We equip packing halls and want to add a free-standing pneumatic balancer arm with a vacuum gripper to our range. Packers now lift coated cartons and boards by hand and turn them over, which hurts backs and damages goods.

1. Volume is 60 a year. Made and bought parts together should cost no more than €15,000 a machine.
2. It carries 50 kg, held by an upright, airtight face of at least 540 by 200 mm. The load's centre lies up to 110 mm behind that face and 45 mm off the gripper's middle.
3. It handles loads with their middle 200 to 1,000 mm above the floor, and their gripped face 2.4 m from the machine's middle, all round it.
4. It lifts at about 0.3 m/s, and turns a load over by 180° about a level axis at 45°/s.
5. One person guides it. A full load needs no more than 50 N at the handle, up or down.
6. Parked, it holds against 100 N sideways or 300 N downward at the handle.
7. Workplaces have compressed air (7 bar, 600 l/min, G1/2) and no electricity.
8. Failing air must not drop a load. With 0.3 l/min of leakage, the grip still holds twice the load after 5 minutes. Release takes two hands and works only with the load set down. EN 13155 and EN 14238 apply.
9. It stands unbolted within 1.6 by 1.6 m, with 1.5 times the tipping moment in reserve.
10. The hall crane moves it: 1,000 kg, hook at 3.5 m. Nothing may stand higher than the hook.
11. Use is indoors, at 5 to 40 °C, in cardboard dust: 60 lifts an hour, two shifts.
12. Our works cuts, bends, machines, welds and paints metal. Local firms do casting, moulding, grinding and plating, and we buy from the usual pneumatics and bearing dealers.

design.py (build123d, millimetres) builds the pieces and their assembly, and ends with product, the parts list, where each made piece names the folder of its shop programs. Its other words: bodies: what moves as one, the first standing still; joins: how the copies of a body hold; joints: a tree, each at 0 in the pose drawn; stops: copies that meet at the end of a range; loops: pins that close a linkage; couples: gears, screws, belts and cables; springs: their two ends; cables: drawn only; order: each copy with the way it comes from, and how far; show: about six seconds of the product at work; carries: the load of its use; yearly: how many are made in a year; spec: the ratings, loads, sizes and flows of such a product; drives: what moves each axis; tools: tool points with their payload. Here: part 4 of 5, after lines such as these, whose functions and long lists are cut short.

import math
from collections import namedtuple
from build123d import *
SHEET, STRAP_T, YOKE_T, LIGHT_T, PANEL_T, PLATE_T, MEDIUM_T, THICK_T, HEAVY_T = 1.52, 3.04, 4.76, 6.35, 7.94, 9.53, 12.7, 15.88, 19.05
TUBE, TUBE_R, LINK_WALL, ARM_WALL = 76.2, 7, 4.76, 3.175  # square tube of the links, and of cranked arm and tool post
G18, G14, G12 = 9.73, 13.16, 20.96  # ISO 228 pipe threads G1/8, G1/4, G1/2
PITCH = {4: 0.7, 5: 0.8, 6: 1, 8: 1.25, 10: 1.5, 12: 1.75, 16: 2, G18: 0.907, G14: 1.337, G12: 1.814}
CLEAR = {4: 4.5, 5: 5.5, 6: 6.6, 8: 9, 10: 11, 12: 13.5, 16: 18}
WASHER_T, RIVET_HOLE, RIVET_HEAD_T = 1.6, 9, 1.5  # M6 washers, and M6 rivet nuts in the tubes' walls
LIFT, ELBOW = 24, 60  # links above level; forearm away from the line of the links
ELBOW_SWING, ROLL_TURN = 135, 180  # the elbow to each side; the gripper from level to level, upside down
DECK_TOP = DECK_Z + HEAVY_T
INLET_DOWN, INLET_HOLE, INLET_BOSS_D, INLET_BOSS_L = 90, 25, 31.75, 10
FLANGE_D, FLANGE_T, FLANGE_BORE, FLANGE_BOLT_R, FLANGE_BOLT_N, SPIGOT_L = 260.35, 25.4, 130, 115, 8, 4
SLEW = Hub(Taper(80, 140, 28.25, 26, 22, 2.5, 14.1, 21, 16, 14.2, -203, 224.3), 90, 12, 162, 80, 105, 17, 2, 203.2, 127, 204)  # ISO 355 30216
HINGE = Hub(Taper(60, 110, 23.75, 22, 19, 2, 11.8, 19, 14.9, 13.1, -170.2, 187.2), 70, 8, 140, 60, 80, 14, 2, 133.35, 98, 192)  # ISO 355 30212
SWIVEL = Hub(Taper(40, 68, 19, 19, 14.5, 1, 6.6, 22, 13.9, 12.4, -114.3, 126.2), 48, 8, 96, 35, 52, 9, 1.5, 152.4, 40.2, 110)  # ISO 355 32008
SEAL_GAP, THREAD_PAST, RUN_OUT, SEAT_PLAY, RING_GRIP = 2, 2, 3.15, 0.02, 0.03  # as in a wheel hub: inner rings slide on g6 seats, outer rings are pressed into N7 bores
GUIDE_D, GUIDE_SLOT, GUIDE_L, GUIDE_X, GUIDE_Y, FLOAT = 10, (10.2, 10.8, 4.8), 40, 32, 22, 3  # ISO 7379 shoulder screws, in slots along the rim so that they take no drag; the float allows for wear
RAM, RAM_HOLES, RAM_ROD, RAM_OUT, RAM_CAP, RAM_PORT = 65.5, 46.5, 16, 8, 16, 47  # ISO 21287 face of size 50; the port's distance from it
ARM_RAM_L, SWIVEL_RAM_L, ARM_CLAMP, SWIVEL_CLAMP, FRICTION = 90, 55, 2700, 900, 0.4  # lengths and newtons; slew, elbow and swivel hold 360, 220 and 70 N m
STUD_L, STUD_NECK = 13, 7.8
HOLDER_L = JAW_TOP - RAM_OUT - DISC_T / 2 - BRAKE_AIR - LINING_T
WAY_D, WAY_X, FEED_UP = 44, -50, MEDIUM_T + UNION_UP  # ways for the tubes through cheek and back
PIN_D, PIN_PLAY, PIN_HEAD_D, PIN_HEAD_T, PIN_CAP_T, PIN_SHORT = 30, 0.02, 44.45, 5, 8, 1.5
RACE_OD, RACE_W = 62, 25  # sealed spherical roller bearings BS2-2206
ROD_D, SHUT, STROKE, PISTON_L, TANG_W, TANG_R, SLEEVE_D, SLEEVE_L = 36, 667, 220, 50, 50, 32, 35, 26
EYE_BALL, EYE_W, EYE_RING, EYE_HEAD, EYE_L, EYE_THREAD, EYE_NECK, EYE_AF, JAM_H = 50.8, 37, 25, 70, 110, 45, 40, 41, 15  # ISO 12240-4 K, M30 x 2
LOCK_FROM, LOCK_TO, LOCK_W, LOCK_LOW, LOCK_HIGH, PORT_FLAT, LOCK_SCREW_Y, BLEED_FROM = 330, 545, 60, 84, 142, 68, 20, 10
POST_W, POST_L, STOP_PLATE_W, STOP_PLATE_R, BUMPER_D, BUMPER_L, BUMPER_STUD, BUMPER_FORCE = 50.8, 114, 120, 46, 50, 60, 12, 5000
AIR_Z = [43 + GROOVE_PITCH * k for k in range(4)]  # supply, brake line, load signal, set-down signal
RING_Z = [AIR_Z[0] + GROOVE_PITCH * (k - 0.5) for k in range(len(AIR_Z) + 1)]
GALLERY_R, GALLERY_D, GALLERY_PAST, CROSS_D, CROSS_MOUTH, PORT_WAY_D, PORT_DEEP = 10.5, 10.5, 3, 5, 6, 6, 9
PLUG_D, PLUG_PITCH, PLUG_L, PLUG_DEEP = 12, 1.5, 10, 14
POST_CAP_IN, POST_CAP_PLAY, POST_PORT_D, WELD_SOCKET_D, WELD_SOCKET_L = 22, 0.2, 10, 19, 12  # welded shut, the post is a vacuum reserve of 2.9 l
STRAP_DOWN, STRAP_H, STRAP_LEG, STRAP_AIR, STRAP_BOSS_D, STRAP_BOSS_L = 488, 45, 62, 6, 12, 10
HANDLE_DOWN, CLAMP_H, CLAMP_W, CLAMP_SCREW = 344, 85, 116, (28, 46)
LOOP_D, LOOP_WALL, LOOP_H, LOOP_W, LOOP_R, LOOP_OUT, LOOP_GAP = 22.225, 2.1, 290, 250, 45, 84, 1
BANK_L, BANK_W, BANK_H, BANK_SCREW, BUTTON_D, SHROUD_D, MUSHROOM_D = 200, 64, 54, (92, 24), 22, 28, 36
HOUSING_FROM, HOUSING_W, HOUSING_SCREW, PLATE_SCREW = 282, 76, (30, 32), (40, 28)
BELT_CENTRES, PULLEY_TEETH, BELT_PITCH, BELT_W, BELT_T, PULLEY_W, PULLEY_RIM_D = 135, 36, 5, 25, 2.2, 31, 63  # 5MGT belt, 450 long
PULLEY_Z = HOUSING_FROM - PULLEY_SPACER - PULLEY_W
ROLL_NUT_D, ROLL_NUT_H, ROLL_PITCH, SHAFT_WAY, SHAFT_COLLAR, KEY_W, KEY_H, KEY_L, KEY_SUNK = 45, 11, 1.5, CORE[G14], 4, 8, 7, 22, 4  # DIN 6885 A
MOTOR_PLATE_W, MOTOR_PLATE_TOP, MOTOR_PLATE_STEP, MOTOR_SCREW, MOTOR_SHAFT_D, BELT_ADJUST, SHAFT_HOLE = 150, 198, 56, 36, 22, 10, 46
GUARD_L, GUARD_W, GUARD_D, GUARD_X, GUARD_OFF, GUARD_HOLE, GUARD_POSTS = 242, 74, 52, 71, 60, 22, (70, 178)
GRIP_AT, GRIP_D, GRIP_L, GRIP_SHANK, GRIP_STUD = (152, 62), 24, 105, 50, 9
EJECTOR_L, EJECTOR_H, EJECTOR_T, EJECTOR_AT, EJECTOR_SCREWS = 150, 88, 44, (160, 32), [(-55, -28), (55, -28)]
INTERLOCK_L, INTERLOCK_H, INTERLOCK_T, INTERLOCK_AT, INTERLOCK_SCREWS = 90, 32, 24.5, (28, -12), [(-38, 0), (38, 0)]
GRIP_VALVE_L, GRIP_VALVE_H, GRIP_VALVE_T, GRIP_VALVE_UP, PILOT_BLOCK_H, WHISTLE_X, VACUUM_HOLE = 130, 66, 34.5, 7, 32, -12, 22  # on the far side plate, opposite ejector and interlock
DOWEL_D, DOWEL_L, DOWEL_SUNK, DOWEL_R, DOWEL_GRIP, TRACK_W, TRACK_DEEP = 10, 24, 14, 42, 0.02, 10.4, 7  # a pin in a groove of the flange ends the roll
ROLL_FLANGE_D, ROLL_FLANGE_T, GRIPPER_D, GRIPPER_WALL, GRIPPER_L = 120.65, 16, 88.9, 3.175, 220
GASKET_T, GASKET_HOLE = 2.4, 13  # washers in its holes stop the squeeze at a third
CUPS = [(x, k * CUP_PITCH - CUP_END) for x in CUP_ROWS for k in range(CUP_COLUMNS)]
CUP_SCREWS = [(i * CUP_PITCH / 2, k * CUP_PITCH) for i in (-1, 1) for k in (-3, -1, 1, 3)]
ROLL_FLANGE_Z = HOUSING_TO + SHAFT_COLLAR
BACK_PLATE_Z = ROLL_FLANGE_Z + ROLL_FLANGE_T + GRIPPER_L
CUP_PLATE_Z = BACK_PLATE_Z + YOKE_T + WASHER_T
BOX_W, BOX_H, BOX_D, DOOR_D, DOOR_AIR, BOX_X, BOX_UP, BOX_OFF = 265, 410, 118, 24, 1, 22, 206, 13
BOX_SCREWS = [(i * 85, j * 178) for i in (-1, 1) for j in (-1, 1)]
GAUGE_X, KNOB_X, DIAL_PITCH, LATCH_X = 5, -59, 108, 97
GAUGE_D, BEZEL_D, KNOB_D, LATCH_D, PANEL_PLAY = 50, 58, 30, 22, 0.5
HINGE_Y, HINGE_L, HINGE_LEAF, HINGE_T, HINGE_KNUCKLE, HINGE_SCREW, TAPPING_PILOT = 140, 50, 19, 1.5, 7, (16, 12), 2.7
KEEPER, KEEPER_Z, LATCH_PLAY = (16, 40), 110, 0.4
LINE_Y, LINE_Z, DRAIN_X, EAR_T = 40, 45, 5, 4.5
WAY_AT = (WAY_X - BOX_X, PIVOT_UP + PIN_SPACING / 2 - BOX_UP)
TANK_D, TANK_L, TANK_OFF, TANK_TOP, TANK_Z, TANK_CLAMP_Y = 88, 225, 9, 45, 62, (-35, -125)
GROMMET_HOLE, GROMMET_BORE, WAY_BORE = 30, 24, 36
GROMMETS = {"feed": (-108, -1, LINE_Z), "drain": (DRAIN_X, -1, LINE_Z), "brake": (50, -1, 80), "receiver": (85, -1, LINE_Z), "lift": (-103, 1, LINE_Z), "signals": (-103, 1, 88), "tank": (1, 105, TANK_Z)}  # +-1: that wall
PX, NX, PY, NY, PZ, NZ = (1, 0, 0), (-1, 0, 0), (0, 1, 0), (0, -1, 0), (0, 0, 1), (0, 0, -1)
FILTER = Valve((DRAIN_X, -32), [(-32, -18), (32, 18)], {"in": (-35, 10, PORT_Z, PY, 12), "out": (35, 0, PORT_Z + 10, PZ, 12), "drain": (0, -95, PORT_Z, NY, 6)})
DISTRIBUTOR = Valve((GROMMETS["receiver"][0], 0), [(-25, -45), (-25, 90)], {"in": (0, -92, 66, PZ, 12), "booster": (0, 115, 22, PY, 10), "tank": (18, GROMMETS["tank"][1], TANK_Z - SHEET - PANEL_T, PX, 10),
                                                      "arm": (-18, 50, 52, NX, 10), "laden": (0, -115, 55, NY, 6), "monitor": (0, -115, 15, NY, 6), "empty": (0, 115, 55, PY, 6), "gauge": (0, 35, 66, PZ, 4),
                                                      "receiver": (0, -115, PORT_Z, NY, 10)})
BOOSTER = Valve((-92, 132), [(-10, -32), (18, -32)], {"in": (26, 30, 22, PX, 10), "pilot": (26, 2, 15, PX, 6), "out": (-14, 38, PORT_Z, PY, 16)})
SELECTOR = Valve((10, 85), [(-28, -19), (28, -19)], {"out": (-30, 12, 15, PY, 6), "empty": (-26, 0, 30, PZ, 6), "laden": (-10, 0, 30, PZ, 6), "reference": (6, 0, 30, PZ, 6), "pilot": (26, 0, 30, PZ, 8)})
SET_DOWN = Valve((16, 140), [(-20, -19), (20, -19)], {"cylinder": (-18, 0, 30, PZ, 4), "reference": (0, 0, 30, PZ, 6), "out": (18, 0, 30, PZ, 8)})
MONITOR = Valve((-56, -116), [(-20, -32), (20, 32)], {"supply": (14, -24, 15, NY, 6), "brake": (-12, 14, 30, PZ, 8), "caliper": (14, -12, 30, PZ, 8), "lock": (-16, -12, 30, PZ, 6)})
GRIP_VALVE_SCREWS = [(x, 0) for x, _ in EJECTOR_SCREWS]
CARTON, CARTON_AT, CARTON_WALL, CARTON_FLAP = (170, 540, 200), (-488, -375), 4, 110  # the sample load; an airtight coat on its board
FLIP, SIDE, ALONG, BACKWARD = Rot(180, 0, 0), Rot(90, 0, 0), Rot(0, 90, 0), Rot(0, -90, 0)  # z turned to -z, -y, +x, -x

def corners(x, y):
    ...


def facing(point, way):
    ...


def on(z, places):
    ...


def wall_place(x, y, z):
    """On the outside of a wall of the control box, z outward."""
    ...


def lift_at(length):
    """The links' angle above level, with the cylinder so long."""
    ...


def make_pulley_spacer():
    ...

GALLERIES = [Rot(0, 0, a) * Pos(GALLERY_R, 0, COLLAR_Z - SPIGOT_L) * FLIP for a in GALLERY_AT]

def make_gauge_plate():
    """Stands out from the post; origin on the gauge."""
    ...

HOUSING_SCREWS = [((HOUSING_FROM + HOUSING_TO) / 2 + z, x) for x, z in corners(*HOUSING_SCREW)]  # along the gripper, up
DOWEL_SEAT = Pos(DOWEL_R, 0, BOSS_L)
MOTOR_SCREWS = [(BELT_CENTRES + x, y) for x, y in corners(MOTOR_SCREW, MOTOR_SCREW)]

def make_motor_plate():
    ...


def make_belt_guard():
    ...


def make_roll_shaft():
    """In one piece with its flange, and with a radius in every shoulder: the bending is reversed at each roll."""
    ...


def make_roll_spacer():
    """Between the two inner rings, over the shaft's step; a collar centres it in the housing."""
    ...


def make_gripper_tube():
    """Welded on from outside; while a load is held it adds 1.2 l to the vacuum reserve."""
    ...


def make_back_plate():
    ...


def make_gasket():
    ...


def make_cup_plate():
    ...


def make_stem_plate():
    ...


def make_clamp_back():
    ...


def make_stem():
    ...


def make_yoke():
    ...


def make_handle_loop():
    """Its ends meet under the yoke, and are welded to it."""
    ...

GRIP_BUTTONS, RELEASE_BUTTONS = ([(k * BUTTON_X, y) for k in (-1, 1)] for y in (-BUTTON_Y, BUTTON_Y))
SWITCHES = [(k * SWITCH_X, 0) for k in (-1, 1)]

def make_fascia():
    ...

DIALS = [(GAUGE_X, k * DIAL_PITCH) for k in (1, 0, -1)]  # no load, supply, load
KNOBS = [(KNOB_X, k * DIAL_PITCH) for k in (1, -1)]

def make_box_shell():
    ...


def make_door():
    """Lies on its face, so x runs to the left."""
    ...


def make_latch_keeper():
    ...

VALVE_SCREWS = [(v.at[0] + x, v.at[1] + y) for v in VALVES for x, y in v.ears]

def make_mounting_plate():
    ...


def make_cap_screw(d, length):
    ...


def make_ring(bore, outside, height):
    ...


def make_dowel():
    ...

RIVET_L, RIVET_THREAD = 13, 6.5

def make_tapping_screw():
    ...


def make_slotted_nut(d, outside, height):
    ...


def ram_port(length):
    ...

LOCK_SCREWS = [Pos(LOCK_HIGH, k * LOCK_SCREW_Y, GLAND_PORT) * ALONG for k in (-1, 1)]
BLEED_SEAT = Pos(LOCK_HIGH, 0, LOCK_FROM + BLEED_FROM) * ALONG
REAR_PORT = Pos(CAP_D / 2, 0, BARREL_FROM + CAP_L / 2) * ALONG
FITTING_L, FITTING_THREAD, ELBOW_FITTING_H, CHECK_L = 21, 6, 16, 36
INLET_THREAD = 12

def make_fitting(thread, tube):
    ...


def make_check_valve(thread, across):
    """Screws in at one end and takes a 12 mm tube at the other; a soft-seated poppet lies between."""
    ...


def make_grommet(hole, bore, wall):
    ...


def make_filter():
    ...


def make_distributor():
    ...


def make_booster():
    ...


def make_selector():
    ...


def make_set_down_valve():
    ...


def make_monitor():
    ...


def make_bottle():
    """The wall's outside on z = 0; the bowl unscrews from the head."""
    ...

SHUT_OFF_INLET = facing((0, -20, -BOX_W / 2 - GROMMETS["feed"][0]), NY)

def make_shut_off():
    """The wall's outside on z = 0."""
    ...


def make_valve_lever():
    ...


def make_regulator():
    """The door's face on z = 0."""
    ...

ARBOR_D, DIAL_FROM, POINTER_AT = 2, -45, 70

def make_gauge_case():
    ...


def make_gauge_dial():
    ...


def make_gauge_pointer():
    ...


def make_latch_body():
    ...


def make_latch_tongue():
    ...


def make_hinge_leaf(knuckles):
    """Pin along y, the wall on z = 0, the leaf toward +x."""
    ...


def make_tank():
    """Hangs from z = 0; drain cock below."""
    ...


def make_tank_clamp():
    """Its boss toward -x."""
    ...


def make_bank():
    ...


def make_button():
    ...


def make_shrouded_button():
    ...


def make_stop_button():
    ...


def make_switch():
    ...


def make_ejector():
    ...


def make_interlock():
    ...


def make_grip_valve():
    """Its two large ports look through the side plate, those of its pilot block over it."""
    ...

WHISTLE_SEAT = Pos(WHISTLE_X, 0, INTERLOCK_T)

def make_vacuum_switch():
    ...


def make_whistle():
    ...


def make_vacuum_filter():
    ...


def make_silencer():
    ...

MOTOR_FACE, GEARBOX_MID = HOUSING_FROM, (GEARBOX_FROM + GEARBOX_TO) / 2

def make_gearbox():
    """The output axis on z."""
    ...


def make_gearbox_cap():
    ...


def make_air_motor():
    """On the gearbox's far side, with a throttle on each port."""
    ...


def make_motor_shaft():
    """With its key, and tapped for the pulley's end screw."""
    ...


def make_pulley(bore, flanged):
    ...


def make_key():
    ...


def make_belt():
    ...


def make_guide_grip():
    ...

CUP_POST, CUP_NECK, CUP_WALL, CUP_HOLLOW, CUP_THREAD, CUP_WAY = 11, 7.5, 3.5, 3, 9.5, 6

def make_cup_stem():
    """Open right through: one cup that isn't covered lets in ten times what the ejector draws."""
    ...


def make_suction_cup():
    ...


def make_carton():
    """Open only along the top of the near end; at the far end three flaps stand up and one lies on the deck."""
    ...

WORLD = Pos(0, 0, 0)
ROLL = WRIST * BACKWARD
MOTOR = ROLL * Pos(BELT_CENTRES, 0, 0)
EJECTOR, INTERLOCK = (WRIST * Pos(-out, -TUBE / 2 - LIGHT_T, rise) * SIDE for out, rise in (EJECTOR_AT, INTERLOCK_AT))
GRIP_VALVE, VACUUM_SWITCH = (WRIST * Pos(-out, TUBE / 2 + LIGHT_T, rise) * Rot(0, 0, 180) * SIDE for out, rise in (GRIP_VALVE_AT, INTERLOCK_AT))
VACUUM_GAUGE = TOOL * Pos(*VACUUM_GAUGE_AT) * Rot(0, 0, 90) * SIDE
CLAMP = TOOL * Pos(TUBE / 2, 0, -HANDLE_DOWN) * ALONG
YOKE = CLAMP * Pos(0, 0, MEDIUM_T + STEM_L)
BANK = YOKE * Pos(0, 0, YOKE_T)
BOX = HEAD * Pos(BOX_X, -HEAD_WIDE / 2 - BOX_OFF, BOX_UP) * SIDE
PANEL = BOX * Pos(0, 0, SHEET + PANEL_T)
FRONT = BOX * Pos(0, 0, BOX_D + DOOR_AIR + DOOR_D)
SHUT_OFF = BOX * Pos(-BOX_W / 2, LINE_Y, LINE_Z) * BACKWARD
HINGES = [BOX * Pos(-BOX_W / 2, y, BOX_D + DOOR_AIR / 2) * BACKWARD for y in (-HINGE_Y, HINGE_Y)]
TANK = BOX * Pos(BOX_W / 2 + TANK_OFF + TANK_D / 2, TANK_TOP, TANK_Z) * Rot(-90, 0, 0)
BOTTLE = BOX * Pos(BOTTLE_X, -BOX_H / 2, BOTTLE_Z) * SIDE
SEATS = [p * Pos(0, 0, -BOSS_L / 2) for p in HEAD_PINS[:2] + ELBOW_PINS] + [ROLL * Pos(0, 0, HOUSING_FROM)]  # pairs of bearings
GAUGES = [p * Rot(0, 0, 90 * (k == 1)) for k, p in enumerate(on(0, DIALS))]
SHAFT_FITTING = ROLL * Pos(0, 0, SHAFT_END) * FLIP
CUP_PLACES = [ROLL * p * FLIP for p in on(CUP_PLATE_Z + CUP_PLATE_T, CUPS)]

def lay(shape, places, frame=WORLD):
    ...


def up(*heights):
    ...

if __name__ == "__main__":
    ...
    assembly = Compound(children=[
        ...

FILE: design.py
        SEATS[4] * Pos(0, 0, RACE_W) * make_roll_spacer(),  # Roll spacer-1
        SEATS[4] * DOWEL_SEAT * Pos(0, 0, -DOWEL_SUNK) * make_dowel(),  # Roll stop pin-1
        *lay(make_cap_screw(8, 20), [facing((x, k * (TUBE / 2 + LIGHT_T), z), (0, k, 0)) for k in (-1, 1) for z, x in HOUSING_SCREWS], ROLL),  # Housing screw
        ROLL * Pos(0, 0, HOUSING_FROM - PLATE_T) * make_motor_plate(),  # Motor plate-1
        *lay(make_cap_screw(6, 20), [p * FLIP for p in on(HOUSING_FROM - PLATE_T, corners(*PLATE_SCREW))], ROLL),  # Motor plate screw
        MOTOR * make_gearbox(),  # Roll gearbox-1
        MOTOR * make_gearbox_cap(),  # Roll gearbox cap-1
        MOTOR * make_air_motor(),  # Roll air motor-1
        MOTOR * make_motor_shaft(),  # Roll motor shaft-1
        *lay(make_ring(6.4, 12, WASHER_T), [p * FLIP for p in on(HOUSING_FROM - PLATE_T, MOTOR_SCREWS)], ROLL),  # Motor washer
        *lay(make_cap_screw(6, 20), [p * FLIP for p in on(HOUSING_FROM - PLATE_T - WASHER_T, MOTOR_SCREWS)], ROLL),  # Motor screw
        MOTOR * Pos(0, 0, PULLEY_Z) * make_pulley(MOTOR_SHAFT_D, flanged=False),  # Motor pulley-1
        MOTOR * Pos(0, 0, PULLEY_Z - 2) * make_ring(6.6, 28, 2),  # Pulley washer-1
        MOTOR * Pos(0, 0, PULLEY_Z - 2) * FLIP * make_cap_screw(6, 16),  # Pulley screw-1
        ROLL * Pos(0, 0, PULLEY_Z) * make_pulley(PIN_D, flanged=True),  # Roll pulley-1
        ROLL * Pos(0, 0, PULLEY_Z + PULLEY_W) * make_pulley_spacer(),  # Pulley spacer-1
        ROLL * Pos(PIN_D / 2 - KEY_SUNK, 0, PULLEY_Z + PULLEY_W / 2) * make_key(),  # Parallel key-1
        ROLL * Pos(0, 0, PULLEY_Z) * FLIP * make_slotted_nut(PIN_D, ROLL_NUT_D, ROLL_NUT_H),  # Roll nut-1
        ROLL * Pos(0, 0, PULLEY_Z + PULLEY_W / 2) * make_belt(),  # Toothed belt-1

        *lay(make_ring(5.3, 10, GUARD_OFF), on(HOUSING_FROM - PLATE_T - GUARD_OFF, [(x, 0) for x in GUARD_POSTS]), ROLL),  # Guard sleeve
        ROLL * Pos(GUARD_X, 0, HOUSING_FROM - PLATE_T - GUARD_OFF - SHEET) * make_belt_guard(),  # Belt guard-1
        *lay(make_cap_screw(5, 70), [p * FLIP for p in on(HOUSING_FROM - PLATE_T - GUARD_OFF - SHEET, [(x, 0) for x in GUARD_POSTS])], ROLL),  # Guard screw
        ROLL * Pos(*GRIP_AT, HOUSING_FROM - PLATE_T) * FLIP * make_guide_grip(),  # Guide grip-1
        EJECTOR * make_ejector(),  # Ejector-1
        EJECTOR * make_vacuum_filter(),  # Vacuum filter-1
        EJECTOR * make_silencer(),  # Silencer-1
        *lay(make_cap_screw(5, 50), on(EJECTOR_T, EJECTOR_SCREWS), EJECTOR),  # Ejector screw
        INTERLOCK * make_interlock(),  # Release interlock-1
        *lay(make_cap_screw(5, 30), on(INTERLOCK_T, INTERLOCK_SCREWS), INTERLOCK),  # Interlock screw
        GRIP_VALVE * make_grip_valve(),  # Grip valve-1
        *lay(make_cap_screw(5, 40), on(GRIP_VALVE_T, GRIP_VALVE_SCREWS), GRIP_VALVE),  # Grip valve screw
        VACUUM_SWITCH * make_vacuum_switch(),  # Vacuum switch-1
        *lay(make_cap_screw(5, 30), on(INTERLOCK_T, INTERLOCK_SCREWS), VACUUM_SWITCH),  # Vacuum switch screw
        VACUUM_SWITCH * WHISTLE_SEAT * make_whistle(),  # Vacuum whistle-1
        VACUUM_GAUGE * Pos(0, 0, -STRAP_T) * make_gauge_plate(),  # Gauge plate-1
        VACUUM_GAUGE * Rot(0, 0, 180) * make_gauge_case(),  # Vacuum gauge-1
        VACUUM_GAUGE * make_gauge_dial(),  # Vacuum gauge dial-1
        VACUUM_GAUGE * Rot(0, 0, DIAL_FROM - POINTER_AT) * make_gauge_pointer(),  # Vacuum gauge pointer-1
        ROLL * make_roll_shaft(),  # Roll shaft-1
        SHAFT_FITTING * make_fitting(G14, 12),  # Vacuum fitting-1
        ROLL * Pos(0, 0, ROLL_FLANGE_Z + ROLL_FLANGE_T) * make_gripper_tube(),  # Gripper tube-1
        ROLL * Pos(0, 0, BACK_PLATE_Z) * make_back_plate(),  # Back plate-1
        ROLL * Pos(0, 0, CUP_PLATE_Z - (WASHER_T + GASKET_T) / 2) * make_gasket(),  # Gasket-1
        *lay(make_ring(6.4, 12, WASHER_T), on(CUP_PLATE_Z - WASHER_T, CUP_SCREWS), ROLL),  # Gasket washer
        ROLL * Pos(0, 0, CUP_PLATE_Z) * make_cup_plate(),  # Cup plate-1
        *lay(make_cap_screw(6, 16), [p * FLIP for p in on(BACK_PLATE_Z, CUP_SCREWS)], ROLL),  # Cup plate screw
        *lay(make_cup_stem(), CUP_PLACES),  # Cup stem
        *lay(make_suction_cup(), CUP_PLACES),  # Suction cup
        CLAMP * make_stem_plate(),  # Stem plate-1
        CLAMP * Pos(0, 0, -TUBE - MEDIUM_T) * make_clamp_back(),  # Clamp back-1
        *lay(make_cap_screw(8, 100), [p * FLIP for p in on(-TUBE - MEDIUM_T, corners(*CLAMP_SCREW))], CLAMP),  # Clamp screw
        CLAMP * Pos(0, 0, MEDIUM_T) * make_stem(),  # Stem-1
        YOKE * make_yoke(),  # Yoke-1
        YOKE * Pos(0, 0, LOOP_OUT) * make_handle_loop(),  # Handle loop-1
        BANK * make_bank(),  # Button valve bank-1
        *lay(make_button(), on(BANK_H, GRIP_BUTTONS), BANK),  # Grip button
        *lay(make_shrouded_button(), on(BANK_H, RELEASE_BUTTONS), BANK),  # Release button
        BANK * Pos(0, 0, BANK_H) * make_stop_button(),  # Stop button-1
        *lay(make_switch(), on(BANK_H, SWITCHES), BANK),  # Selector switch
        BANK * Pos(0, 0, BANK_H + SHEET) * FLIP * make_fascia(),  # Fascia-1
        *lay(make_cap_screw(4, 60), on(BANK_H + SHEET, corners(*BANK_SCREW)), BANK),  # Fascia screw
        BOX * make_box_shell(),  # Box shell-1
        BOX * Pos(BOX_W / 2 - SHEET - KEEPER[0] / 2, 0, KEEPER_Z) * make_latch_keeper(),  # Latch keeper-1
        *lay(make_ring(CLEAR[8], 16, BOX_OFF), on(-BOX_OFF, BOX_SCREWS), BOX),  # Box sleeve
        BOX * Pos(0, 0, SHEET) * make_mounting_plate(),  # Mounting plate-1
        *lay(make_cap_screw(8, 35), on(0, BOX_SCREWS), PANEL),  # Box screw
        *lay(make_grommet(GROMMET_HOLE, GROMMET_BORE, SHEET), [wall_place(*p) for p in GROMMETS.values()], BOX),  # Grommet
        PANEL * Pos(*WAY_AT) * make_grommet(WAY_D, WAY_BORE, PANEL_T + SHEET + BOX_OFF + THICK_T),  # Sleeve grommet-1
        PANEL * Pos(*FILTER.at) * make_filter(),  # Filter-regulator-1
        PANEL * Pos(*DISTRIBUTOR.at) * make_distributor(),  # Distributor-1
        PANEL * Pos(*BOOSTER.at) * make_booster(),  # Booster-1
        PANEL * Pos(*SELECTOR.at) * make_selector(),  # Selector valve-1
        PANEL * Pos(*SET_DOWN.at) * make_set_down_valve(),  # Set-down valve-1
        PANEL * Pos(*MONITOR.at) * make_monitor(),  # Supply monitor-1
        *lay(make_cap_screw(5, 12), on(EAR_T, VALVE_SCREWS), PANEL),  # Valve screw
        SHUT_OFF * make_shut_off(),  # Shut-off valve-1
        SHUT_OFF * SHUT_OFF_INLET * make_check_valve(G12, 24),  # Supply check valve-1
        SHUT_OFF * make_valve_lever(),  # Valve lever-1
        *lay(make_slotted_nut(LATCH_D, 28, 5), [SHUT_OFF, FRONT * Pos(LATCH_X, 0), BOTTLE * Pos(0, 0, -SHEET) * FLIP]),  # Ring nut
        BOTTLE * make_bottle(),  # Condensate bottle-1
        TANK * make_tank(),  # Air reservoir-1
        *lay(make_tank_clamp(), up(*[y - TANK_TOP for y in TANK_CLAMP_Y]), TANK),  # Reservoir clamp
        *lay(make_cap_screw(6, 8), [Pos(BOX_W / 2 - SHEET, y, TANK_Z) * BACKWARD for y in TANK_CLAMP_Y], BOX),  # Reservoir screw
        FRONT * Rot(0, 180, 0) * make_door(),  # Door-1
        *lay(make_gauge_case(), GAUGES, FRONT),  # Gauge
        *lay(make_gauge_dial(), on(0, DIALS), FRONT),  # Gauge dial
        *lay(make_gauge_pointer(), on(0, DIALS), FRONT),  # Gauge pointer
        *lay(make_slotted_nut(GAUGE_D, BEZEL_D + 2, 6), [*[FRONT * p * FLIP for p in on(-SHEET, DIALS)], VACUUM_GAUGE * Pos(0, 0, -STRAP_T) * FLIP]),  # Gauge nut
        *lay(make_regulator(), on(0, KNOBS), FRONT),  # Precision regulator
        *lay(make_slotted_nut(KNOB_D, 38, 6), on(0, KNOBS), FRONT),  # Regulator nut
        FRONT * Pos(LATCH_X, 0) * make_latch_body(),  # Latch-1
        FRONT * Pos(LATCH_X, 0) * make_latch_tongue(),  # Latch tongue-1
        *lay(make_hinge_leaf((-HINGE_L / 3, HINGE_L / 3)), [h * Rot(0, 0, 180) for h in HINGES]),  # Box hinge leaf
        *lay(make_hinge_leaf((0,)), HINGES),  # Door hinge leaf
        *lay(make_tapping_screw(), [h * Pos(side * HINGE_SCREW[1], k * HINGE_SCREW[0], HINGE_T) for side in (-1, 1) for h in HINGES for k in (-1, 1)]),  # Hinge screw
        Pos(*CARTON_AT, DECK_TOP) * make_carton(),  # Carton-1
    ])


def spot(frame, x=0, y=0, z=0):
    return (frame * Pos(x, y, z)).position


def way(frame, direction=PZ):
    return spot(frame, *direction) - frame.position


def listed(vector):
    return [round(v, 4) for v in vector]


def named(*items):
    """Copies: "Neck" is Neck-1, ("Gusset", 4) all four, ("Gusset", [2, 4]) those two."""
    items = [(item, 1) if isinstance(item, str) else item for item in items]
    return [f"{name}-{k}" for name, which in items for k in (range(1, which + 1) if isinstance(which, int) else which)]


def share(name, index, size):
    return name, range(index * size + 1, (index + 1) * size + 1)


# Pieces
WHITE, GREY, SLATE, BLACK = "#e4e7e5 paint", "#a4a8a8 paint", "#7d8392 paint", "#1c1c1e paint"
S235, S355, DC01, C45, ALLOY, FREE, ALU = "mild steel S235", "structural steel S355", "steel DC01", "steel C45", "alloy steel 42CrMo4", "free-cutting steel 11SMnPb30", "aluminium 6061-T6"
MADE = [(S235, WHITE, "Deck, Side rib, Cross rib, Foot plate, Column tube, Inlet boss, Gusset, Column flange, Head floor, Head cheek, Head back, Elbow cheek, Elbow floor, Stop plate, Stop post, Slew brake bracket"),
        (S355, WHITE, "Slew housing, Upper link, Lower link, Link boss, Rod lug, Elbow housing"),
        (S355, GREY, "Forearm tube, Knee tube, Drop tube, Drop flange"),
        (S235, BLACK, "Corner pad, Neck flange"), (S355, BLACK, "Neck, Elbow brake bracket"),
        (S355, "blackened steel", "Slew disc, Joint disc"), (S235, "blackened steel", "Caliper abutment"), (C45, "blackened steel", "Slew spindle"), (C45, "nickel", "Swivel spindle"),
        (ALLOY, "blackened steel", "Elbow spindle, Head pin, Elbow pin, Rod pin"), ("stainless steel 304", "stainless steel", "Caliper spring"),
        (FREE, "zinc steel", "Pin cap, Inner spacer, Head spacer, Thin spacer, Cylinder spacer, Rod spacer, Pulley spacer, Roll spacer, Pad holder"),
        (S235, SLATE, "Post flange, Tool post, Post cap, Gauge plate, Side plate, Stem plate, Clamp back"), (DC01, SLATE, "Tube strap"),
        (S235, GREY, "Stem, Yoke, Handle loop"), (S355, "zinc steel", "Roll shaft"), (S235, "zinc steel", "Gripper tube, Back plate"),
        (DC01, WHITE, "Box shell, Door"), (S235, WHITE, "Latch keeper"), (DC01, GREY, "Knee hood, Fascia"), (DC01, BLACK, "Belt guard"),
        (ALU, "aluminium", "Slew cover, Swivel housing, Roll housing, Mounting plate"), (ALU, "black anodised aluminium", "Caliper body, Motor plate, Cup plate"),
        ("rubber NBR", "black rubber", "Sole"), ("foam", "black rubber", "Gasket")]  # the foam is closed-cell EPDM; the 42CrMo4 is bought quenched and tempered
# Screws on the spindles, pins, calipers, discs and roll drive, the buffers, the rod end and the pad holders go in with threadlocker; pipe threads with sealant.
FASTENERS = {"ISO10642 M10x40": "Pad screw", "ISO10642 M10x25": "Pin screw", "ISO10642 M8x20": "Disc screw", "ISO4017 M16x35": "Foot bolt", "ISO7089 M16": "Foot washer", "ISO7089 M6": "Motor washer, Gasket washer",
             "ISO4026 M16x25": "Jack screw", "ISO2338 10x24": "Roll stop pin", "ISO4762 M12x35": "Neck screw", "ISO4762 M12x40": "Head screw", "ISO4762 M10x40": "Slew spindle screw, Elbow spindle screw", "ISO4762 M10x30": "Swivel screw, Tool screw",
             "ISO4762 M8x20": "Housing screw, Receiver screw", "ISO4762 M8x30": "Abutment screw", "ISO4762 M8x35": "Box screw", "ISO4762 M8x80": "Anti-fall valve screw", "ISO4762 M8x100": "Clamp screw",
             "ISO4762 M6x8": "Reservoir screw", "ISO4762 M6x10": "Strap screw", "ISO4762 M6x16": "Clip screw, Pulley screw, Cup plate screw", "ISO4762 M6x20": "Cover screw, Motor plate screw, Motor screw",
             "ISO4762 M6x100": "Brake cylinder screw", "ISO4762 M6x65": "Swivel brake cylinder screw", "ISO4762 M6x80": "Hood screw", "ISO4762 M5x12": "Valve screw", "ISO4762 M5x30": "Interlock screw, Vacuum switch screw",
             "ISO4762 M5x40": "Grip valve screw", "ISO4762 M5x50": "Ejector screw", "ISO4762 M5x70": "Guard screw", "ISO4762 M4x60": "Fascia screw", "TAPPING 3.5x6.5": "Hinge screw", "ORING 40x2.5": "O-ring"}


def thread(male, d, place, start, end, pitch=None):
    return {"male": male, "d": d, "pitch": pitch or PITCH[d], "from": listed(spot(place, z=start)), "to": listed(spot(place, z=end))}


def unit(name, material, finish, grams, *threads, **more):
    return {"bought": name, "material": material, "finish": finish, "grams": grams, **({"threads": list(threads)} if threads else {}), **more}


def hub_units(joint, hub, number, grams):
    b = hub.bearing
    bearing = f"taper roller bearing {number}, {b.bore} x {b.od} x {b.width}"
    return {f"{joint} bearing outer ring": unit(bearing, "bearing steel 100Cr6", "ground steel", grams[0]), f"{joint} bearing inner ring": unit(bearing, "bearing steel 100Cr6", "ground steel", grams[1]),
            f"{joint} seal": unit(f"rotary shaft seal {hub.land} x {b.od} x {hub.seal_w}, type A, nbr", "rubber", "black rubber", grams[2]),
            f"{joint} nut": unit(f"self-locking slotted bearing nut M{hub.thread} x {hub.pitch}", "steel", "zinc steel", grams[3], thread(False, hub.thread, WORLD, 0, hub.nut_h, hub.pitch))}


LIFT_CYLINDER = "low-friction air cylinder 140 x 220 with rear eye, end buffers and spring-applied 12 kN rod lock, 9050 N pull at 6.3 bar"
BRAKE_CYLINDER = f"spring-applied brake cylinder {ARM_CLAMP} N, three 56 mm pistons, lifted by air from 4.5 bar, inside thread M10"
SWIVEL_CYLINDER = f"spring-applied brake cylinder {SWIVEL_CLAMP} N, one 56 mm piston, lifted by air from 4.5 bar, inside thread M10"
ROLLER_BEARING, ROD_END = "sealed spherical roller bearing BS2-2206, 30 x 62 x 25", "female rod end M30 x 2, right-hand, bore 30, 88 kN"
GEAR_MOTOR = "reversible vane air motor 100 W with self-locking worm gearbox and throttles, 30 N m at 8 rpm"
EJECTOR_UNIT = "multi-stage vacuum ejector to -90 kPa, 15 l/min at -60 kPa for 85 l/min of air, with pneumatic air-saving control, filter and silencer"
BALL_BEARING, VACUUM_DIAL = "sealed deep-groove ball bearing 6008-2RS, 40 x 68 x 15", "panel vacuum gauge 50, 0 to -100 kPa, red from 0 to -55"
BANK_UNIT = "bank of 22 mm pneumatic button valves with two-hand logic and latching stop"
EXHAUST_VALVE = "lockable quarter-turn 3/2 exhaust valve with lever, G1/2 to 12 mm push-in, panel thread M22x1.5"
GAUGE, LATCH, DOOR_HINGE, CUP = "panel pressure gauge 50, 0 to 10 bar", "quarter-turn latch 22 with square key", "butt hinge 50 x 38", "narrow-lipped flat nitrile suction cup 60 on a long open G1/4 stem, 125 N at -60 kPa"
pieces = {name: {"folder": name.lower().replace(" ", "_"), "material": material, "finish": finish} for material, finish, names in MADE for name in names.split(", ")}
pieces |= {name: {"bought": size} for size, names in FASTENERS.items() for name in names.split(", ")}
pieces |= hub_units("Slew", SLEW, 30216, (528, 1072, 170, 400)) | hub_units("Elbow", HINGE, 30212, (290, 590, 65, 210)) | hub_units("Swivel", SWIVEL, 32008, (89, 181, 25, 70)) | {
    "End cap": unit("bore sealing cap 110 x 10, rubber-covered", "rubber", "#c9ccca rubber", 85),
    "Roller bearing outer ring": unit(ROLLER_BEARING, "bearing steel 100Cr6", "ground steel", 250), "Roller bearing inner ring": unit(ROLLER_BEARING, "bearing steel 100Cr6", "ground steel", 90),
    "Ball bearing outer ring": unit(BALL_BEARING, "bearing steel 100Cr6", "ground steel", 130), "Ball bearing inner ring": unit(BALL_BEARING, "bearing steel 100Cr6", "ground steel", 65),
    **{name: unit(kind, "aluminium", "black anodised aluminium", grams, thread(False, G18, ram_port(length), 0, -7.5))
       for name, kind, length, grams in (("Brake cylinder", BRAKE_CYLINDER, ARM_RAM_L, 980), ("Swivel brake cylinder", SWIVEL_CYLINDER, SWIVEL_RAM_L, 560))},
    **{f"{name} rod": unit(kind, "stainless steel", "stainless steel", grams, thread(False, 10, Pos(0, 0, length + RAM_OUT), 0, -16))
       for name, kind, length, grams in (("Brake cylinder", BRAKE_CYLINDER, ARM_RAM_L, 120), ("Swivel brake cylinder", SWIVEL_CYLINDER, SWIVEL_RAM_L, 70))},
    "Brake lining": unit(f"moulded brake friction lining 26 x 5, friction {FRICTION} on steel", "resin-bonded friction material", "#3a2e26 plastic", 5),
    "Grease nipple": unit("grease nipple M6, DIN 71412 A, straight", "steel", "zinc steel", 3.1, thread(True, 6, WORLD, 0, -5.5)),
    "Air receiver": unit("air receiver 7 l, 11 bar, with two feet, safety valve and drain cock", "aluminium", WHITE, 2800),
    "Supply check valve": unit("screw-in check valve G1/2, 12 mm tube, 10 bar", "aluminium", "aluminium", 45, thread(True, G12, WORLD, 0, -FITTING_THREAD)),
    "Condensate bottle": unit("vented condensate bottle 0.1 l, panel thread M22x1.5", "polyethylene", "#eceee8 plastic", 70, thread(True, LATCH_D, WORLD, 0, -9, 1.5)),
    "Caliper guide screw": unit("hardened guide bolt 10 h8 x 40 with M8 end and hexagon socket", "steel", "blackened steel", 39, thread(True, 8, Pos(0, 0, -GUIDE_L), -2.8, -13)),
    "Stop bumper": unit("polyurethane buffer 50 x 60 with steel striking plate and M10 stud, 50 J in 25 mm, 5 kN", "polyurethane rubber", "black rubber", 210, thread(True, 10, WORLD, 0, -BUMPER_STUD)),
    "Rivet nut": unit("steel rivet nut M6, grip 3 to 5.5, as set", "steel", "zinc steel", 4.7, thread(False, 6, WORLD, RIVET_THREAD - RIVET_L, -RIVET_L)),
    "Gallery plug": unit("socket pipe plug M12 x 1.5, sealing in its thread", "steel", "blackened steel", 7, thread(True, PLUG_D, WORLD, 0, -PLUG_L, PLUG_PITCH)),
    "Post plug": unit("ribbed insert for square tube 76 x 76", "polyethylene", "black plastic", 32),
    "Lift cylinder": unit(LIFT_CYLINDER, "aluminium", "polished aluminium", 11000, thread(False, G12, REAR_PORT, 0, -14), *[thread(False, 8, p * Pos(0, 0, PORT_FLAT - LOCK_HIGH), 0, -18) for p in LOCK_SCREWS]),
    "Breather": unit("sintered breather G1/2", "brass", "brass", 30, thread(True, G12, WORLD, 0, -10)),
    "Lift cylinder rod": unit(LIFT_CYLINDER, "steel", "chrome", 5600, thread(True, PIN_D, Pos(0, 0, SHUT - EYE_L), -JAM_H - 3, EYE_THREAD - 5, 2)),
    "Eye sleeve": unit("hardened inner ring IR 30 x 35 x 26", "bearing steel 100Cr6", "ground steel", 50),
    "Rod end": unit(ROD_END, "steel", "zinc steel", 850, thread(False, PIN_D, Pos(0, 0, -EYE_L), 0, EYE_THREAD, 2)), "Rod end ball": unit(ROD_END, "bearing steel", "chrome", 280),
    "Jam nut": unit("thin hexagon nut M30 x 2, ISO 8675", "steel", "blackened steel", 110, thread(False, PIN_D, WORLD, 0, JAM_H, 2)),
    "Anti-fall valve": unit("lock-up valve block for 16 mm tube, with speed limiter both ways and G1/8 bleed port, shut without pilot air", "aluminium", "aluminium", 1900, thread(False, G18, BLEED_SEAT, 0, -PORT_DEEP)),
    "Bleed valve": unit("manual bleed valve G1/8 with knurled knob", "brass", "black plastic", 25, thread(True, G18, WORLD, 0, -FITTING_THREAD)),
    "Air inlet": unit("bulkhead elbow G1/2, coupling plug to 12 mm tube", "brass", "dark grey paint", 140, thread(True, G12, WORLD, 0, -INLET_THREAD)),
    "Rotary elbow": unit("rotary bulkhead elbow G1/2, 12 mm tube at both ends", "brass", "nickel", 160, thread(True, G12, WORLD, 0, -INLET_THREAD)),
    "Push-in fitting": unit("push-in pneumatic fitting R1/8, 8 mm tube, straight, 10 bar", "brass", "nickel", 14, thread(True, G18, WORLD, 0, -FITTING_THREAD)),
    "Supply fitting": unit("push-in pneumatic fitting R1/8, 10 mm tube, straight, 10 bar", "brass", "nickel", 17, thread(True, G18, WORLD, 0, -FITTING_THREAD)),
    "Signal fitting": unit("push-in pneumatic fitting R1/8, 4 mm tube, straight, 10 bar", "brass", "nickel", 14, thread(True, G18, WORLD, 0, -FITTING_THREAD)),
    "Vacuum fitting": unit("rotary push-in fitting R1/4, 12 mm tube, straight", "brass", "nickel", 28, thread(True, G14, WORLD, 0, -FITTING_THREAD)),
    "Twin elbow fitting": unit("swivelling push-in twin elbow R1/8, two 8 mm tubes", "brass", "black plastic", 26, thread(True, G18, WORLD, 0, -FITTING_THREAD)),
    "Tube junction": unit("push-in junction block, one way of 10 mm and three of 8, one with a branch", "pbt", "black plastic", 260),
    "Conduit clip": unit("rubber-lined P-clip 28 x 15", "steel", "zinc steel", 20), "Tube clip": unit("rubber-lined P-clip 22 x 15", "steel", "zinc steel", 14), "Grommet": unit("rubber grommet 30 x 24 x 1.5", "rubber", "black rubber", 4),
    "Sleeve grommet": unit("rubber sleeve grommet 44 x 36 x 38", "rubber", "black rubber", 26), "Feed grommet": unit("rubber sleeve grommet 30 x 24 x 9.5", "rubber", "black rubber", 6),
    "Roll gearbox": unit(GEAR_MOTOR, "aluminium", "#8c93ad paint", 2600, *[thread(False, 6, Pos(x - BELT_CENTRES, y, MOTOR_FACE), 0, 14) for x, y in MOTOR_SCREWS]),
    "Roll gearbox cap": unit(GEAR_MOTOR, "pp", "#3c4248 plastic", 40), "Roll air motor": unit(GEAR_MOTOR, "aluminium", BLACK, 1500),
    "Roll motor shaft": unit(GEAR_MOTOR, "steel", "steel", 480, thread(False, 6, Pos(0, 0, PULLEY_Z + 0.5), 0, 16)),
    "Motor pulley": unit("timing pulley 5MGT, 36 teeth, 25 wide, without flanges, bore 22 with keyway", "aluminium", "aluminium", 170),
    "Roll pulley": unit("timing pulley 5MGT, 36 teeth, 25 wide, bore 30 with keyway", "aluminium", "aluminium", 140),
    "Toothed belt": unit("timing belt 450-5MGT-25", "rubber", "black rubber", 42), "Pulley washer": unit("shaft end washer 6.6 x 28 x 2", "steel", "zinc steel", 9),
    "Parallel key": unit("parallel key DIN 6885 A 8 x 7 x 22", "steel", "steel", 9),
    "Roll nut": unit("self-locking slotted bearing nut M30 x 1.5", "steel", "zinc steel", 60, thread(False, PIN_D, WORLD, 0, ROLL_NUT_H, ROLL_PITCH)),
    "Guard sleeve": unit("spacer sleeve 5.3 x 10 x 60", "aluminium", "aluminium", 9), "Box sleeve": unit("unplated weld-on spacer 9 x 16 x 13", "mild steel", WHITE, 14),
    "Guide grip": unit("cylindrical handle 24 x 155 with M8 stud", "steel", "black plastic", 130, thread(True, 8, WORLD, 0, -GRIP_STUD)),
    "Ejector": unit(EJECTOR_UNIT, "aluminium", "#c4c8c6 paint", 750), "Vacuum filter": unit(EJECTOR_UNIT, "pa6", "black plastic", 50), "Silencer": unit(EJECTOR_UNIT, "pa6", "black plastic", 25),
    "Vacuum non-return valve": unit("screw-in vacuum non-return valve G1/4, soft seat, opens at 1 kPa, 12 mm tube", "aluminium", "black anodised aluminium", 25, thread(True, G14, WORLD, 0, -FITTING_THREAD)),
    "Reserve fitting": unit("push-in pneumatic fitting R1/4, 12 mm tube, straight", "brass", "nickel", 24, thread(True, G14, WORLD, 0, -FITTING_THREAD)),
    "Weld socket": unit("unplated weld-on half socket G1/4, 19 x 12", "mild steel", SLATE, 15, thread(False, G14, WORLD, 0, WELD_SOCKET_L)),
    "Strap boss": unit("unplated weld-on boss M6, 12 x 10", "mild steel", SLATE, 7, thread(False, 6, WORLD, 0, STRAP_BOSS_L)),
    "Grip valve": unit("soft-seated 3/2 vacuum valve, 9 mm bore, air-piloted both ways, with detent and gauge ports", "aluminium", "#55595e paint", 620),
    "Vacuum switch": unit("two adjustable pneumatic vacuum switches 3/2 on one base, one shut and one open at rest", "aluminium", "#55595e paint", 170, thread(False, G18, WHISTLE_SEAT, 0, -PORT_DEEP)),
    "Vacuum whistle": unit("pneumatic whistle G1/8, 90 dB, 12 l/min", "brass", "brass", 25, thread(True, G18, WORLD, 0, -FITTING_THREAD)),
    "Vacuum gauge": unit(VACUUM_DIAL, "stainless steel", "chrome", 95, thread(True, GAUGE_D, WORLD, 0, -12, 1.5)),
    "Vacuum gauge dial": unit(VACUUM_DIAL, "aluminium", "white paint", 3), "Vacuum gauge pointer": unit(VACUUM_DIAL, "aluminium", "black paint", 0.2),
    "Release interlock": unit("pneumatic AND valve with a fixed delay of 0.5 s, 4 mm push-in", "aluminium", "#55595e paint", 150),
    "Cup stem": unit(CUP, "aluminium", "aluminium", 18, thread(True, G14, WORLD, 0, CUP_THREAD)), "Suction cup": unit(CUP, "nitrile rubber", "black rubber", 13, flexible=True),
    "Button valve bank": unit(BANK_UNIT, "aluminium", "aluminium", 1100), "Grip button": unit(BANK_UNIT, "pa6", "#2f7d3c plastic", 8),
    "Release button": unit(BANK_UNIT, "pa6", "black plastic", 10), "Stop button": unit(BANK_UNIT, "pa6", "#b8281e plastic", 22), "Selector switch": unit(BANK_UNIT, "pa6", "black plastic", 8),
    "Filter-regulator": unit("filter-regulator G3/8, 5 micron, with back flow, two push-in elbows and automatic drain", "aluminium", "#d8d8d0 paint", 450),
    "Distributor": unit("air distributor, eight outlets", "aluminium", "aluminium", 900),
    "Booster": unit("pilot-operated volume booster G1/2, 1:1, relieving", "aluminium", "#55606c paint", 520),
    "Selector valve": unit("air-piloted 3/2 selector valve with adjustable spring return, set to 5.4 bar", "aluminium", "#3a66a8 paint", 130),
    "Set-down valve": unit("differential pressure valve 3/2, open while its pilot is under 0.3 bar above its inlet", "aluminium", "#3a66a8 paint", 110),
    "Supply monitor": unit("pressure sequence valve block: whistle under 6.2 bar, and a 3/2 valve that shuts its inlet and vents its two outlets under 4.5 bar", "aluminium", "#55606c paint", 230),
    "Shut-off valve": unit(EXHAUST_VALVE, "aluminium", "aluminium", 220, thread(True, LATCH_D, WORLD, -SHEET, 9, 1.5), thread(False, G12, SHUT_OFF_INLET, 0, -PORT_DEEP)),
    "Valve lever": unit(EXHAUST_VALVE, "pa6", "#3c4248 plastic", 25),
    "Ring nut": unit("slotted round panel nut M22x1.5, 28 wide, 5 thick", "pa6", "black plastic", 2, thread(False, LATCH_D, WORLD, 0, 5, 1.5)),
    "Air reservoir": unit("air reservoir 1.1 l, 11 bar, with drain cock", "steel", "#2c3a78 paint", 1050),
    "Reservoir clamp": unit("pipe clip 88 with an M6 boss", "steel", "#8f9ac4 paint", 70, thread(False, 6, BACKWARD * Pos(0, 0, TANK_D / 2 + TANK_OFF), 0, 1 - TANK_OFF)),
    "Gauge": unit(GAUGE, "stainless steel", "chrome", 95, thread(True, GAUGE_D, WORLD, 0, -12, 1.5)), "Gauge dial": unit(GAUGE, "aluminium", "white paint", 3), "Gauge pointer": unit(GAUGE, "aluminium", "black paint", 0.2),
    "Gauge nut": unit("slotted round panel nut M50x1.5", "pa6", "black plastic", 5, thread(False, GAUGE_D, WORLD, 0, 6, 1.5)),
    "Precision regulator": unit("precision pressure regulator 0.1 to 8 bar with locking knob", "aluminium", "black plastic", 260, thread(True, KNOB_D, WORLD, -SHEET, 9, 1.5)),
    "Regulator nut": unit("slotted round panel nut M30x1.5", "pa6", "black plastic", 3, thread(False, KNOB_D, WORLD, 0, 6, 1.5)),
    "Latch": unit(LATCH, "zinc", "black paint", 70, thread(True, LATCH_D, WORLD, -SHEET, 7, 1.5)), "Latch tongue": unit(LATCH, "steel", "blackened steel", 35),
    "Box hinge leaf": unit(DOOR_HINGE, "steel", "zinc steel", 20), "Door hinge leaf": unit(DOOR_HINGE, "steel", "zinc steel", 13),
    "Carton": unit("polythene-coated carton 540 x 170 x 200", "card", "#d2bb84 paint", 400, prop=True)}
for name, threads in {"Pad holder": [thread(True, 10, Pos(0, 0, HOLDER_L), RUN_OUT, STUD_L)], "Inlet boss": [thread(False, G12, WORLD, INLET_BOSS_L, -SPIGOT_L)], "Slew cover": [thread(False, G12, WORLD, 0, MEDIUM_T)],
                      "Swivel spindle": [thread(False, PLUG_D, p, 0, -PLUG_DEEP, PLUG_PITCH) for p in GALLERIES]}.items():
    pieces[name]["threads"] = threads


# What moves as one
def ram(k, part="", count=1):
    return share(f"Brake cylinder{part}", k, count) if k < 2 else share(f"Swivel brake cylinder{part}", 0, count)


def caliper(k):
    return named(("Caliper body", [k + 1]), ("Brake lining", [k + 1]), ram(k), ("Push-in fitting", [k + 1]), ram(k, " screw", 4))


def guides(k):
    return named(share("Caliper guide screw", k, 2), share("Caliper spring", k, 2), share("Caliper abutment", k, 2), share("Abutment screw", k, 4))


def brake_pad(k):
    return named(ram(k, " rod"), ("Pad holder", [k + 1]), ("Brake lining", [k + 4]))


def pinned(k):
    return named(("Pin cap", [k + 1]), ("Pin screw", [k + 1]))


def inside_boss(k):
    return named(share("Roller bearing inner ring", k, 2), ("Inner spacer", [k + 1]))


def boss(k):
    return named(("Link boss", [k + 1]), share("Roller bearing outer ring", k, 2))


BRAKED, CARRIERS, BRAKE_DISCS = ("slew", "elbow", "swivel"), ("head", "forearm", "tool"), named("Slew disc", ("Joint disc", 2))
bodies = {
    "frame": named("Deck"),
    "head": named("Slew housing", "Grease nipple", "Slew brake bracket", ("Slew bearing outer ring", 2), "Slew seal", "Slew cover", ("Cover screw", 2), "Rotary elbow", "Feed grommet", "Head floor", ("Head cheek", 2), "Head back", ("Head screw", 8),
                  ("Head pin", 3), ("Head spacer", 4), ("Cylinder spacer", 2), ("Eye sleeve", 2), "Box shell", "Latch keeper", ("Box sleeve", 4), "Mounting plate", ("Box screw", 4), ("Grommet", len(GROMMETS)), "Sleeve grommet", "Filter-regulator", "Distributor",
                  "Booster", "Selector valve", "Set-down valve", "Supply monitor", ("Valve screw", len(VALVE_SCREWS)), "Shut-off valve", ("Ring nut", [1, 3]), "Condensate bottle",
                  "Supply check valve", "Air receiver", ("Receiver screw", 4), "Air reservoir", ("Reservoir clamp", 2), ("Reservoir screw", 2), ("Box hinge leaf", 2), ("Hinge screw", 4))
    + guides(0) + pinned(0) + pinned(1) + pinned(2) + inside_boss(0) + inside_boss(1),
    "door": named("Door", ("Gauge", 3), ("Gauge dial", 3), ("Gauge pointer", 3), ("Gauge nut", 3), ("Precision regulator", 2), ("Regulator nut", 2), "Latch", ("Ring nut", [2]), ("Door hinge leaf", 2), share("Hinge screw", 1, 4)),
    "latch tongue": named("Latch tongue"),
    "valve lever": named("Valve lever"),
    "lower link": named("Lower link", ("Rivet nut", 2), ("Conduit clip", 2), ("Clip screw", 2)) + boss(0) + boss(2),
    "upper link": named("Upper link", ("Rod lug", 2), "Rod pin", "Rod end ball", ("Rod spacer", 2)) + boss(1) + boss(3) + pinned(5),
    "barrel": named("Lift cylinder", "Breather", "Anti-fall valve", ("Anti-fall valve screw", 2), "Bleed valve"),
    "piston rod": named("Lift cylinder rod", "Rod end", "Jam nut"),
    "elbow bracket": named(("Elbow cheek", 2), "Elbow floor", "Elbow spindle", ("Elbow spindle screw", 6), "Joint disc", ("Disc screw", 6), "Stop plate", "Stop post", ("Stop bumper", 2), ("Elbow bearing inner ring", 2), "Elbow nut", ("Elbow pin", 2), ("Thin spacer", 4))
    + pinned(3) + pinned(4) + inside_boss(2) + inside_boss(3),

    "forearm": named("Elbow housing", ("Grease nipple", [2]), "Elbow brake bracket", ("Elbow bearing outer ring", 2), "Elbow seal", "End cap", "Forearm tube", "Knee tube", "Drop tube", "Drop flange", "Tube junction", "Knee hood", ("Hood screw", 2),
                     ("Tube clip", 4), ("Clip screw", range(3, 7)), "Swivel housing", ("Swivel screw", 4), ("O-ring", len(RING_Z)), ("Swivel bearing outer ring", 2), "Swivel seal", ("Joint disc", [2]), share("Disc screw", 1, 6),
                     share("Push-in fitting", 1, 3), "Supply fitting", ("Rivet nut", range(3, 9))) + guides(1),
    "tool": named("Swivel spindle", ("Swivel bearing inner ring", 2), "Swivel nut", ("Gallery plug", len(AIR_Z)), ("Push-in fitting", [7]), "Signal fitting", ("Twin elbow fitting", 2), "Post flange", ("Tool screw", 4), "Tool post", "Post plug", ("Strap boss", 2), "Tube strap", ("Strap screw", 2),
                  ("Side plate", 2), "Roll housing", "Roll stop pin", ("Housing screw", 8), ("Roller bearing outer ring", [9]), "Ball bearing outer ring", "Motor plate", ("Motor plate screw", 4), "Roll gearbox", "Roll gearbox cap", "Roll air motor", ("Motor washer", 4), ("Motor screw", 4),
                  "Toothed belt", ("Guard sleeve", 2), "Belt guard", ("Guard screw", 2), "Guide grip", "Ejector", "Vacuum filter", "Silencer", ("Ejector screw", 2), "Release interlock", ("Interlock screw", 2), "Stem plate", "Clamp back", ("Clamp screw", 4), "Stem", "Yoke",
                  ("Post cap", 2), ("Weld socket", 2), "Vacuum non-return valve", "Reserve fitting", "Grip valve", ("Grip valve screw", 2), "Vacuum switch", ("Vacuum switch screw", 2), "Vacuum whistle",
                  "Gauge plate", "Vacuum gauge", "Vacuum gauge dial", "Vacuum gauge pointer", ("Gauge nut", [4]),
                  "Handle loop", "Button valve bank", ("Grip button", 2), ("Release button", 2), "Stop button", ("Selector switch", 2), "Fascia", ("Fascia screw", 4)) + guides(2),
    "motor shaft": named("Roll motor shaft", "Motor pulley", "Pulley washer", "Pulley screw"),
    "gripper": named("Roll shaft", "Vacuum fitting", "Gripper tube", "Back plate", "Gasket", ("Gasket washer", len(CUP_SCREWS)), "Cup plate", ("Cup plate screw", len(CUP_SCREWS)), ("Cup stem", len(CUPS)), ("Suction cup", len(CUPS)),
                     "Roll pulley", "Parallel key", "Roll nut", "Pulley spacer", ("Roller bearing inner ring", [9]), "Roll spacer", "Ball bearing inner ring"),
    **{f"{joint} caliper": caliper(k) for k, joint in enumerate(BRAKED)},
    **{f"{joint} brake pad": brake_pad(k) for k, joint in enumerate(BRAKED)}}


def joined(kind, one, *others):
    return [[*named(one), other, kind] for other in named(*others)]


def paired(kind, one, other):
    return [[a, b, kind] for a, b in zip(named(one), named(other))]


joins = [  # welds are MIG fillets, those of the handle and box TIG; tool post and gripper tube are leak-tested
    *joined("weld", "Deck", ("Side rib", 2), ("Cross rib", 4)), *joined("weld", "Side rib", ("Cross rib", 4)), *joined("weld", ("Side rib", [2]), ("Cross rib", 4)),
    *paired("glue", ("Corner pad", 4), ("Sole", 4)), ["Carton-1", "Deck-1", "rests"],
    *joined("weld", "Column tube", "Foot plate", "Column flange", "Inlet boss", ("Gusset", 4)), *joined("weld", "Foot plate", ("Gusset", 4)), *joined("weld", "Neck", "Neck flange"),
    *joined("weld", "Slew housing", "Slew brake bracket"), *joined("press", "Slew housing", ("Slew bearing outer ring", 2), "Slew seal"),
    *paired("glue", ("Gauge", 3), ("Gauge dial", 3)), *paired("press", ("Gauge", 3), ("Gauge pointer", 3)), *joined("glue", "Vacuum gauge", "Vacuum gauge dial"), *joined("press", "Vacuum gauge", "Vacuum gauge pointer"),
    *joined("weld", "Head floor", ("Head cheek", 2), "Head back"), *joined("weld", "Head back", ("Head cheek", 2)),
    *joined("weld", "Lower link", ("Link boss", [1, 3])), *joined("weld", "Upper link", ("Link boss", [2, 4]), ("Rod lug", 2)),
    *[join for k in range(4) for join in joined("press", ("Link boss", [k + 1]), share("Roller bearing outer ring", k, 2))],
    *joined("weld", "Elbow floor", ("Elbow cheek", 2)), *joined("weld", "Elbow housing", "Elbow brake bracket", "Forearm tube"), *joined("weld", "Knee tube", "Forearm tube", "Drop tube"), *joined("weld", "Drop tube", "Drop flange"),
    *joined("press", "Elbow housing", ("Elbow bearing outer ring", 2), "Elbow seal", "End cap"), *joined("press", "Swivel housing", ("Swivel bearing outer ring", 2), "Swivel seal"),
    *paired("glue", ("Caliper body", 3), ("Brake lining", 3)), *paired("glue", ("Pad holder", 3), share("Brake lining", 1, 3)),
    *joined("weld", "Tool post", "Post flange", ("Side plate", 2), ("Post cap", 2), ("Weld socket", 2), ("Strap boss", 2), "Gauge plate"),
    *joined("press", "Roll housing", ("Roller bearing outer ring", [9]), "Ball bearing outer ring"), *joined("weld", "Gripper tube", "Roll shaft", "Back plate"),
    *[join for k, tube in enumerate(("Lower link", "Forearm tube", "Drop tube", "Knee tube")) for join in joined("crimp", tube, share("Rivet nut", k, 2))],
    *joined("weld", "Stop plate", ("Elbow cheek", [2]), "Stop post"), *joined("press", "Roll housing", "Roll stop pin"), *joined("press", "Tool post", "Post plug"), *joined("snap", "Head back", "Feed grommet"),
    *joined("weld", "Stem", "Stem plate", "Yoke"), *joined("weld", "Yoke", "Handle loop"),
    *joined("weld", "Box shell", "Latch keeper", ("Box sleeve", 4)), *joined("snap", "Box shell", ("Grommet", len(GROMMETS))), *joined("snap", "Head cheek", "Sleeve grommet"),
    *joined("clamp", "Air reservoir", ("Reservoir clamp", 2))]


def joint(name, parent, child, frame, axis, span=None, kind="hinge", **more):
    return {"name": name, "type": kind, "on": parent, "moves": child, "at": listed(frame.position), "axis": listed(axis), **({"range": [round(v, 2) for v in span]} if span else {}), **more}


LIFT_RANGE = [round(lift_at(length) - LIFT, 2) for length in (SHUT + STROKE, SHUT)]  # the cylinder's buffered ends are the stops; the rod end's thread trims them
ELBOW_RANGE = (-ELBOW_SWING - ELBOW, ELBOW_SWING - ELBOW)
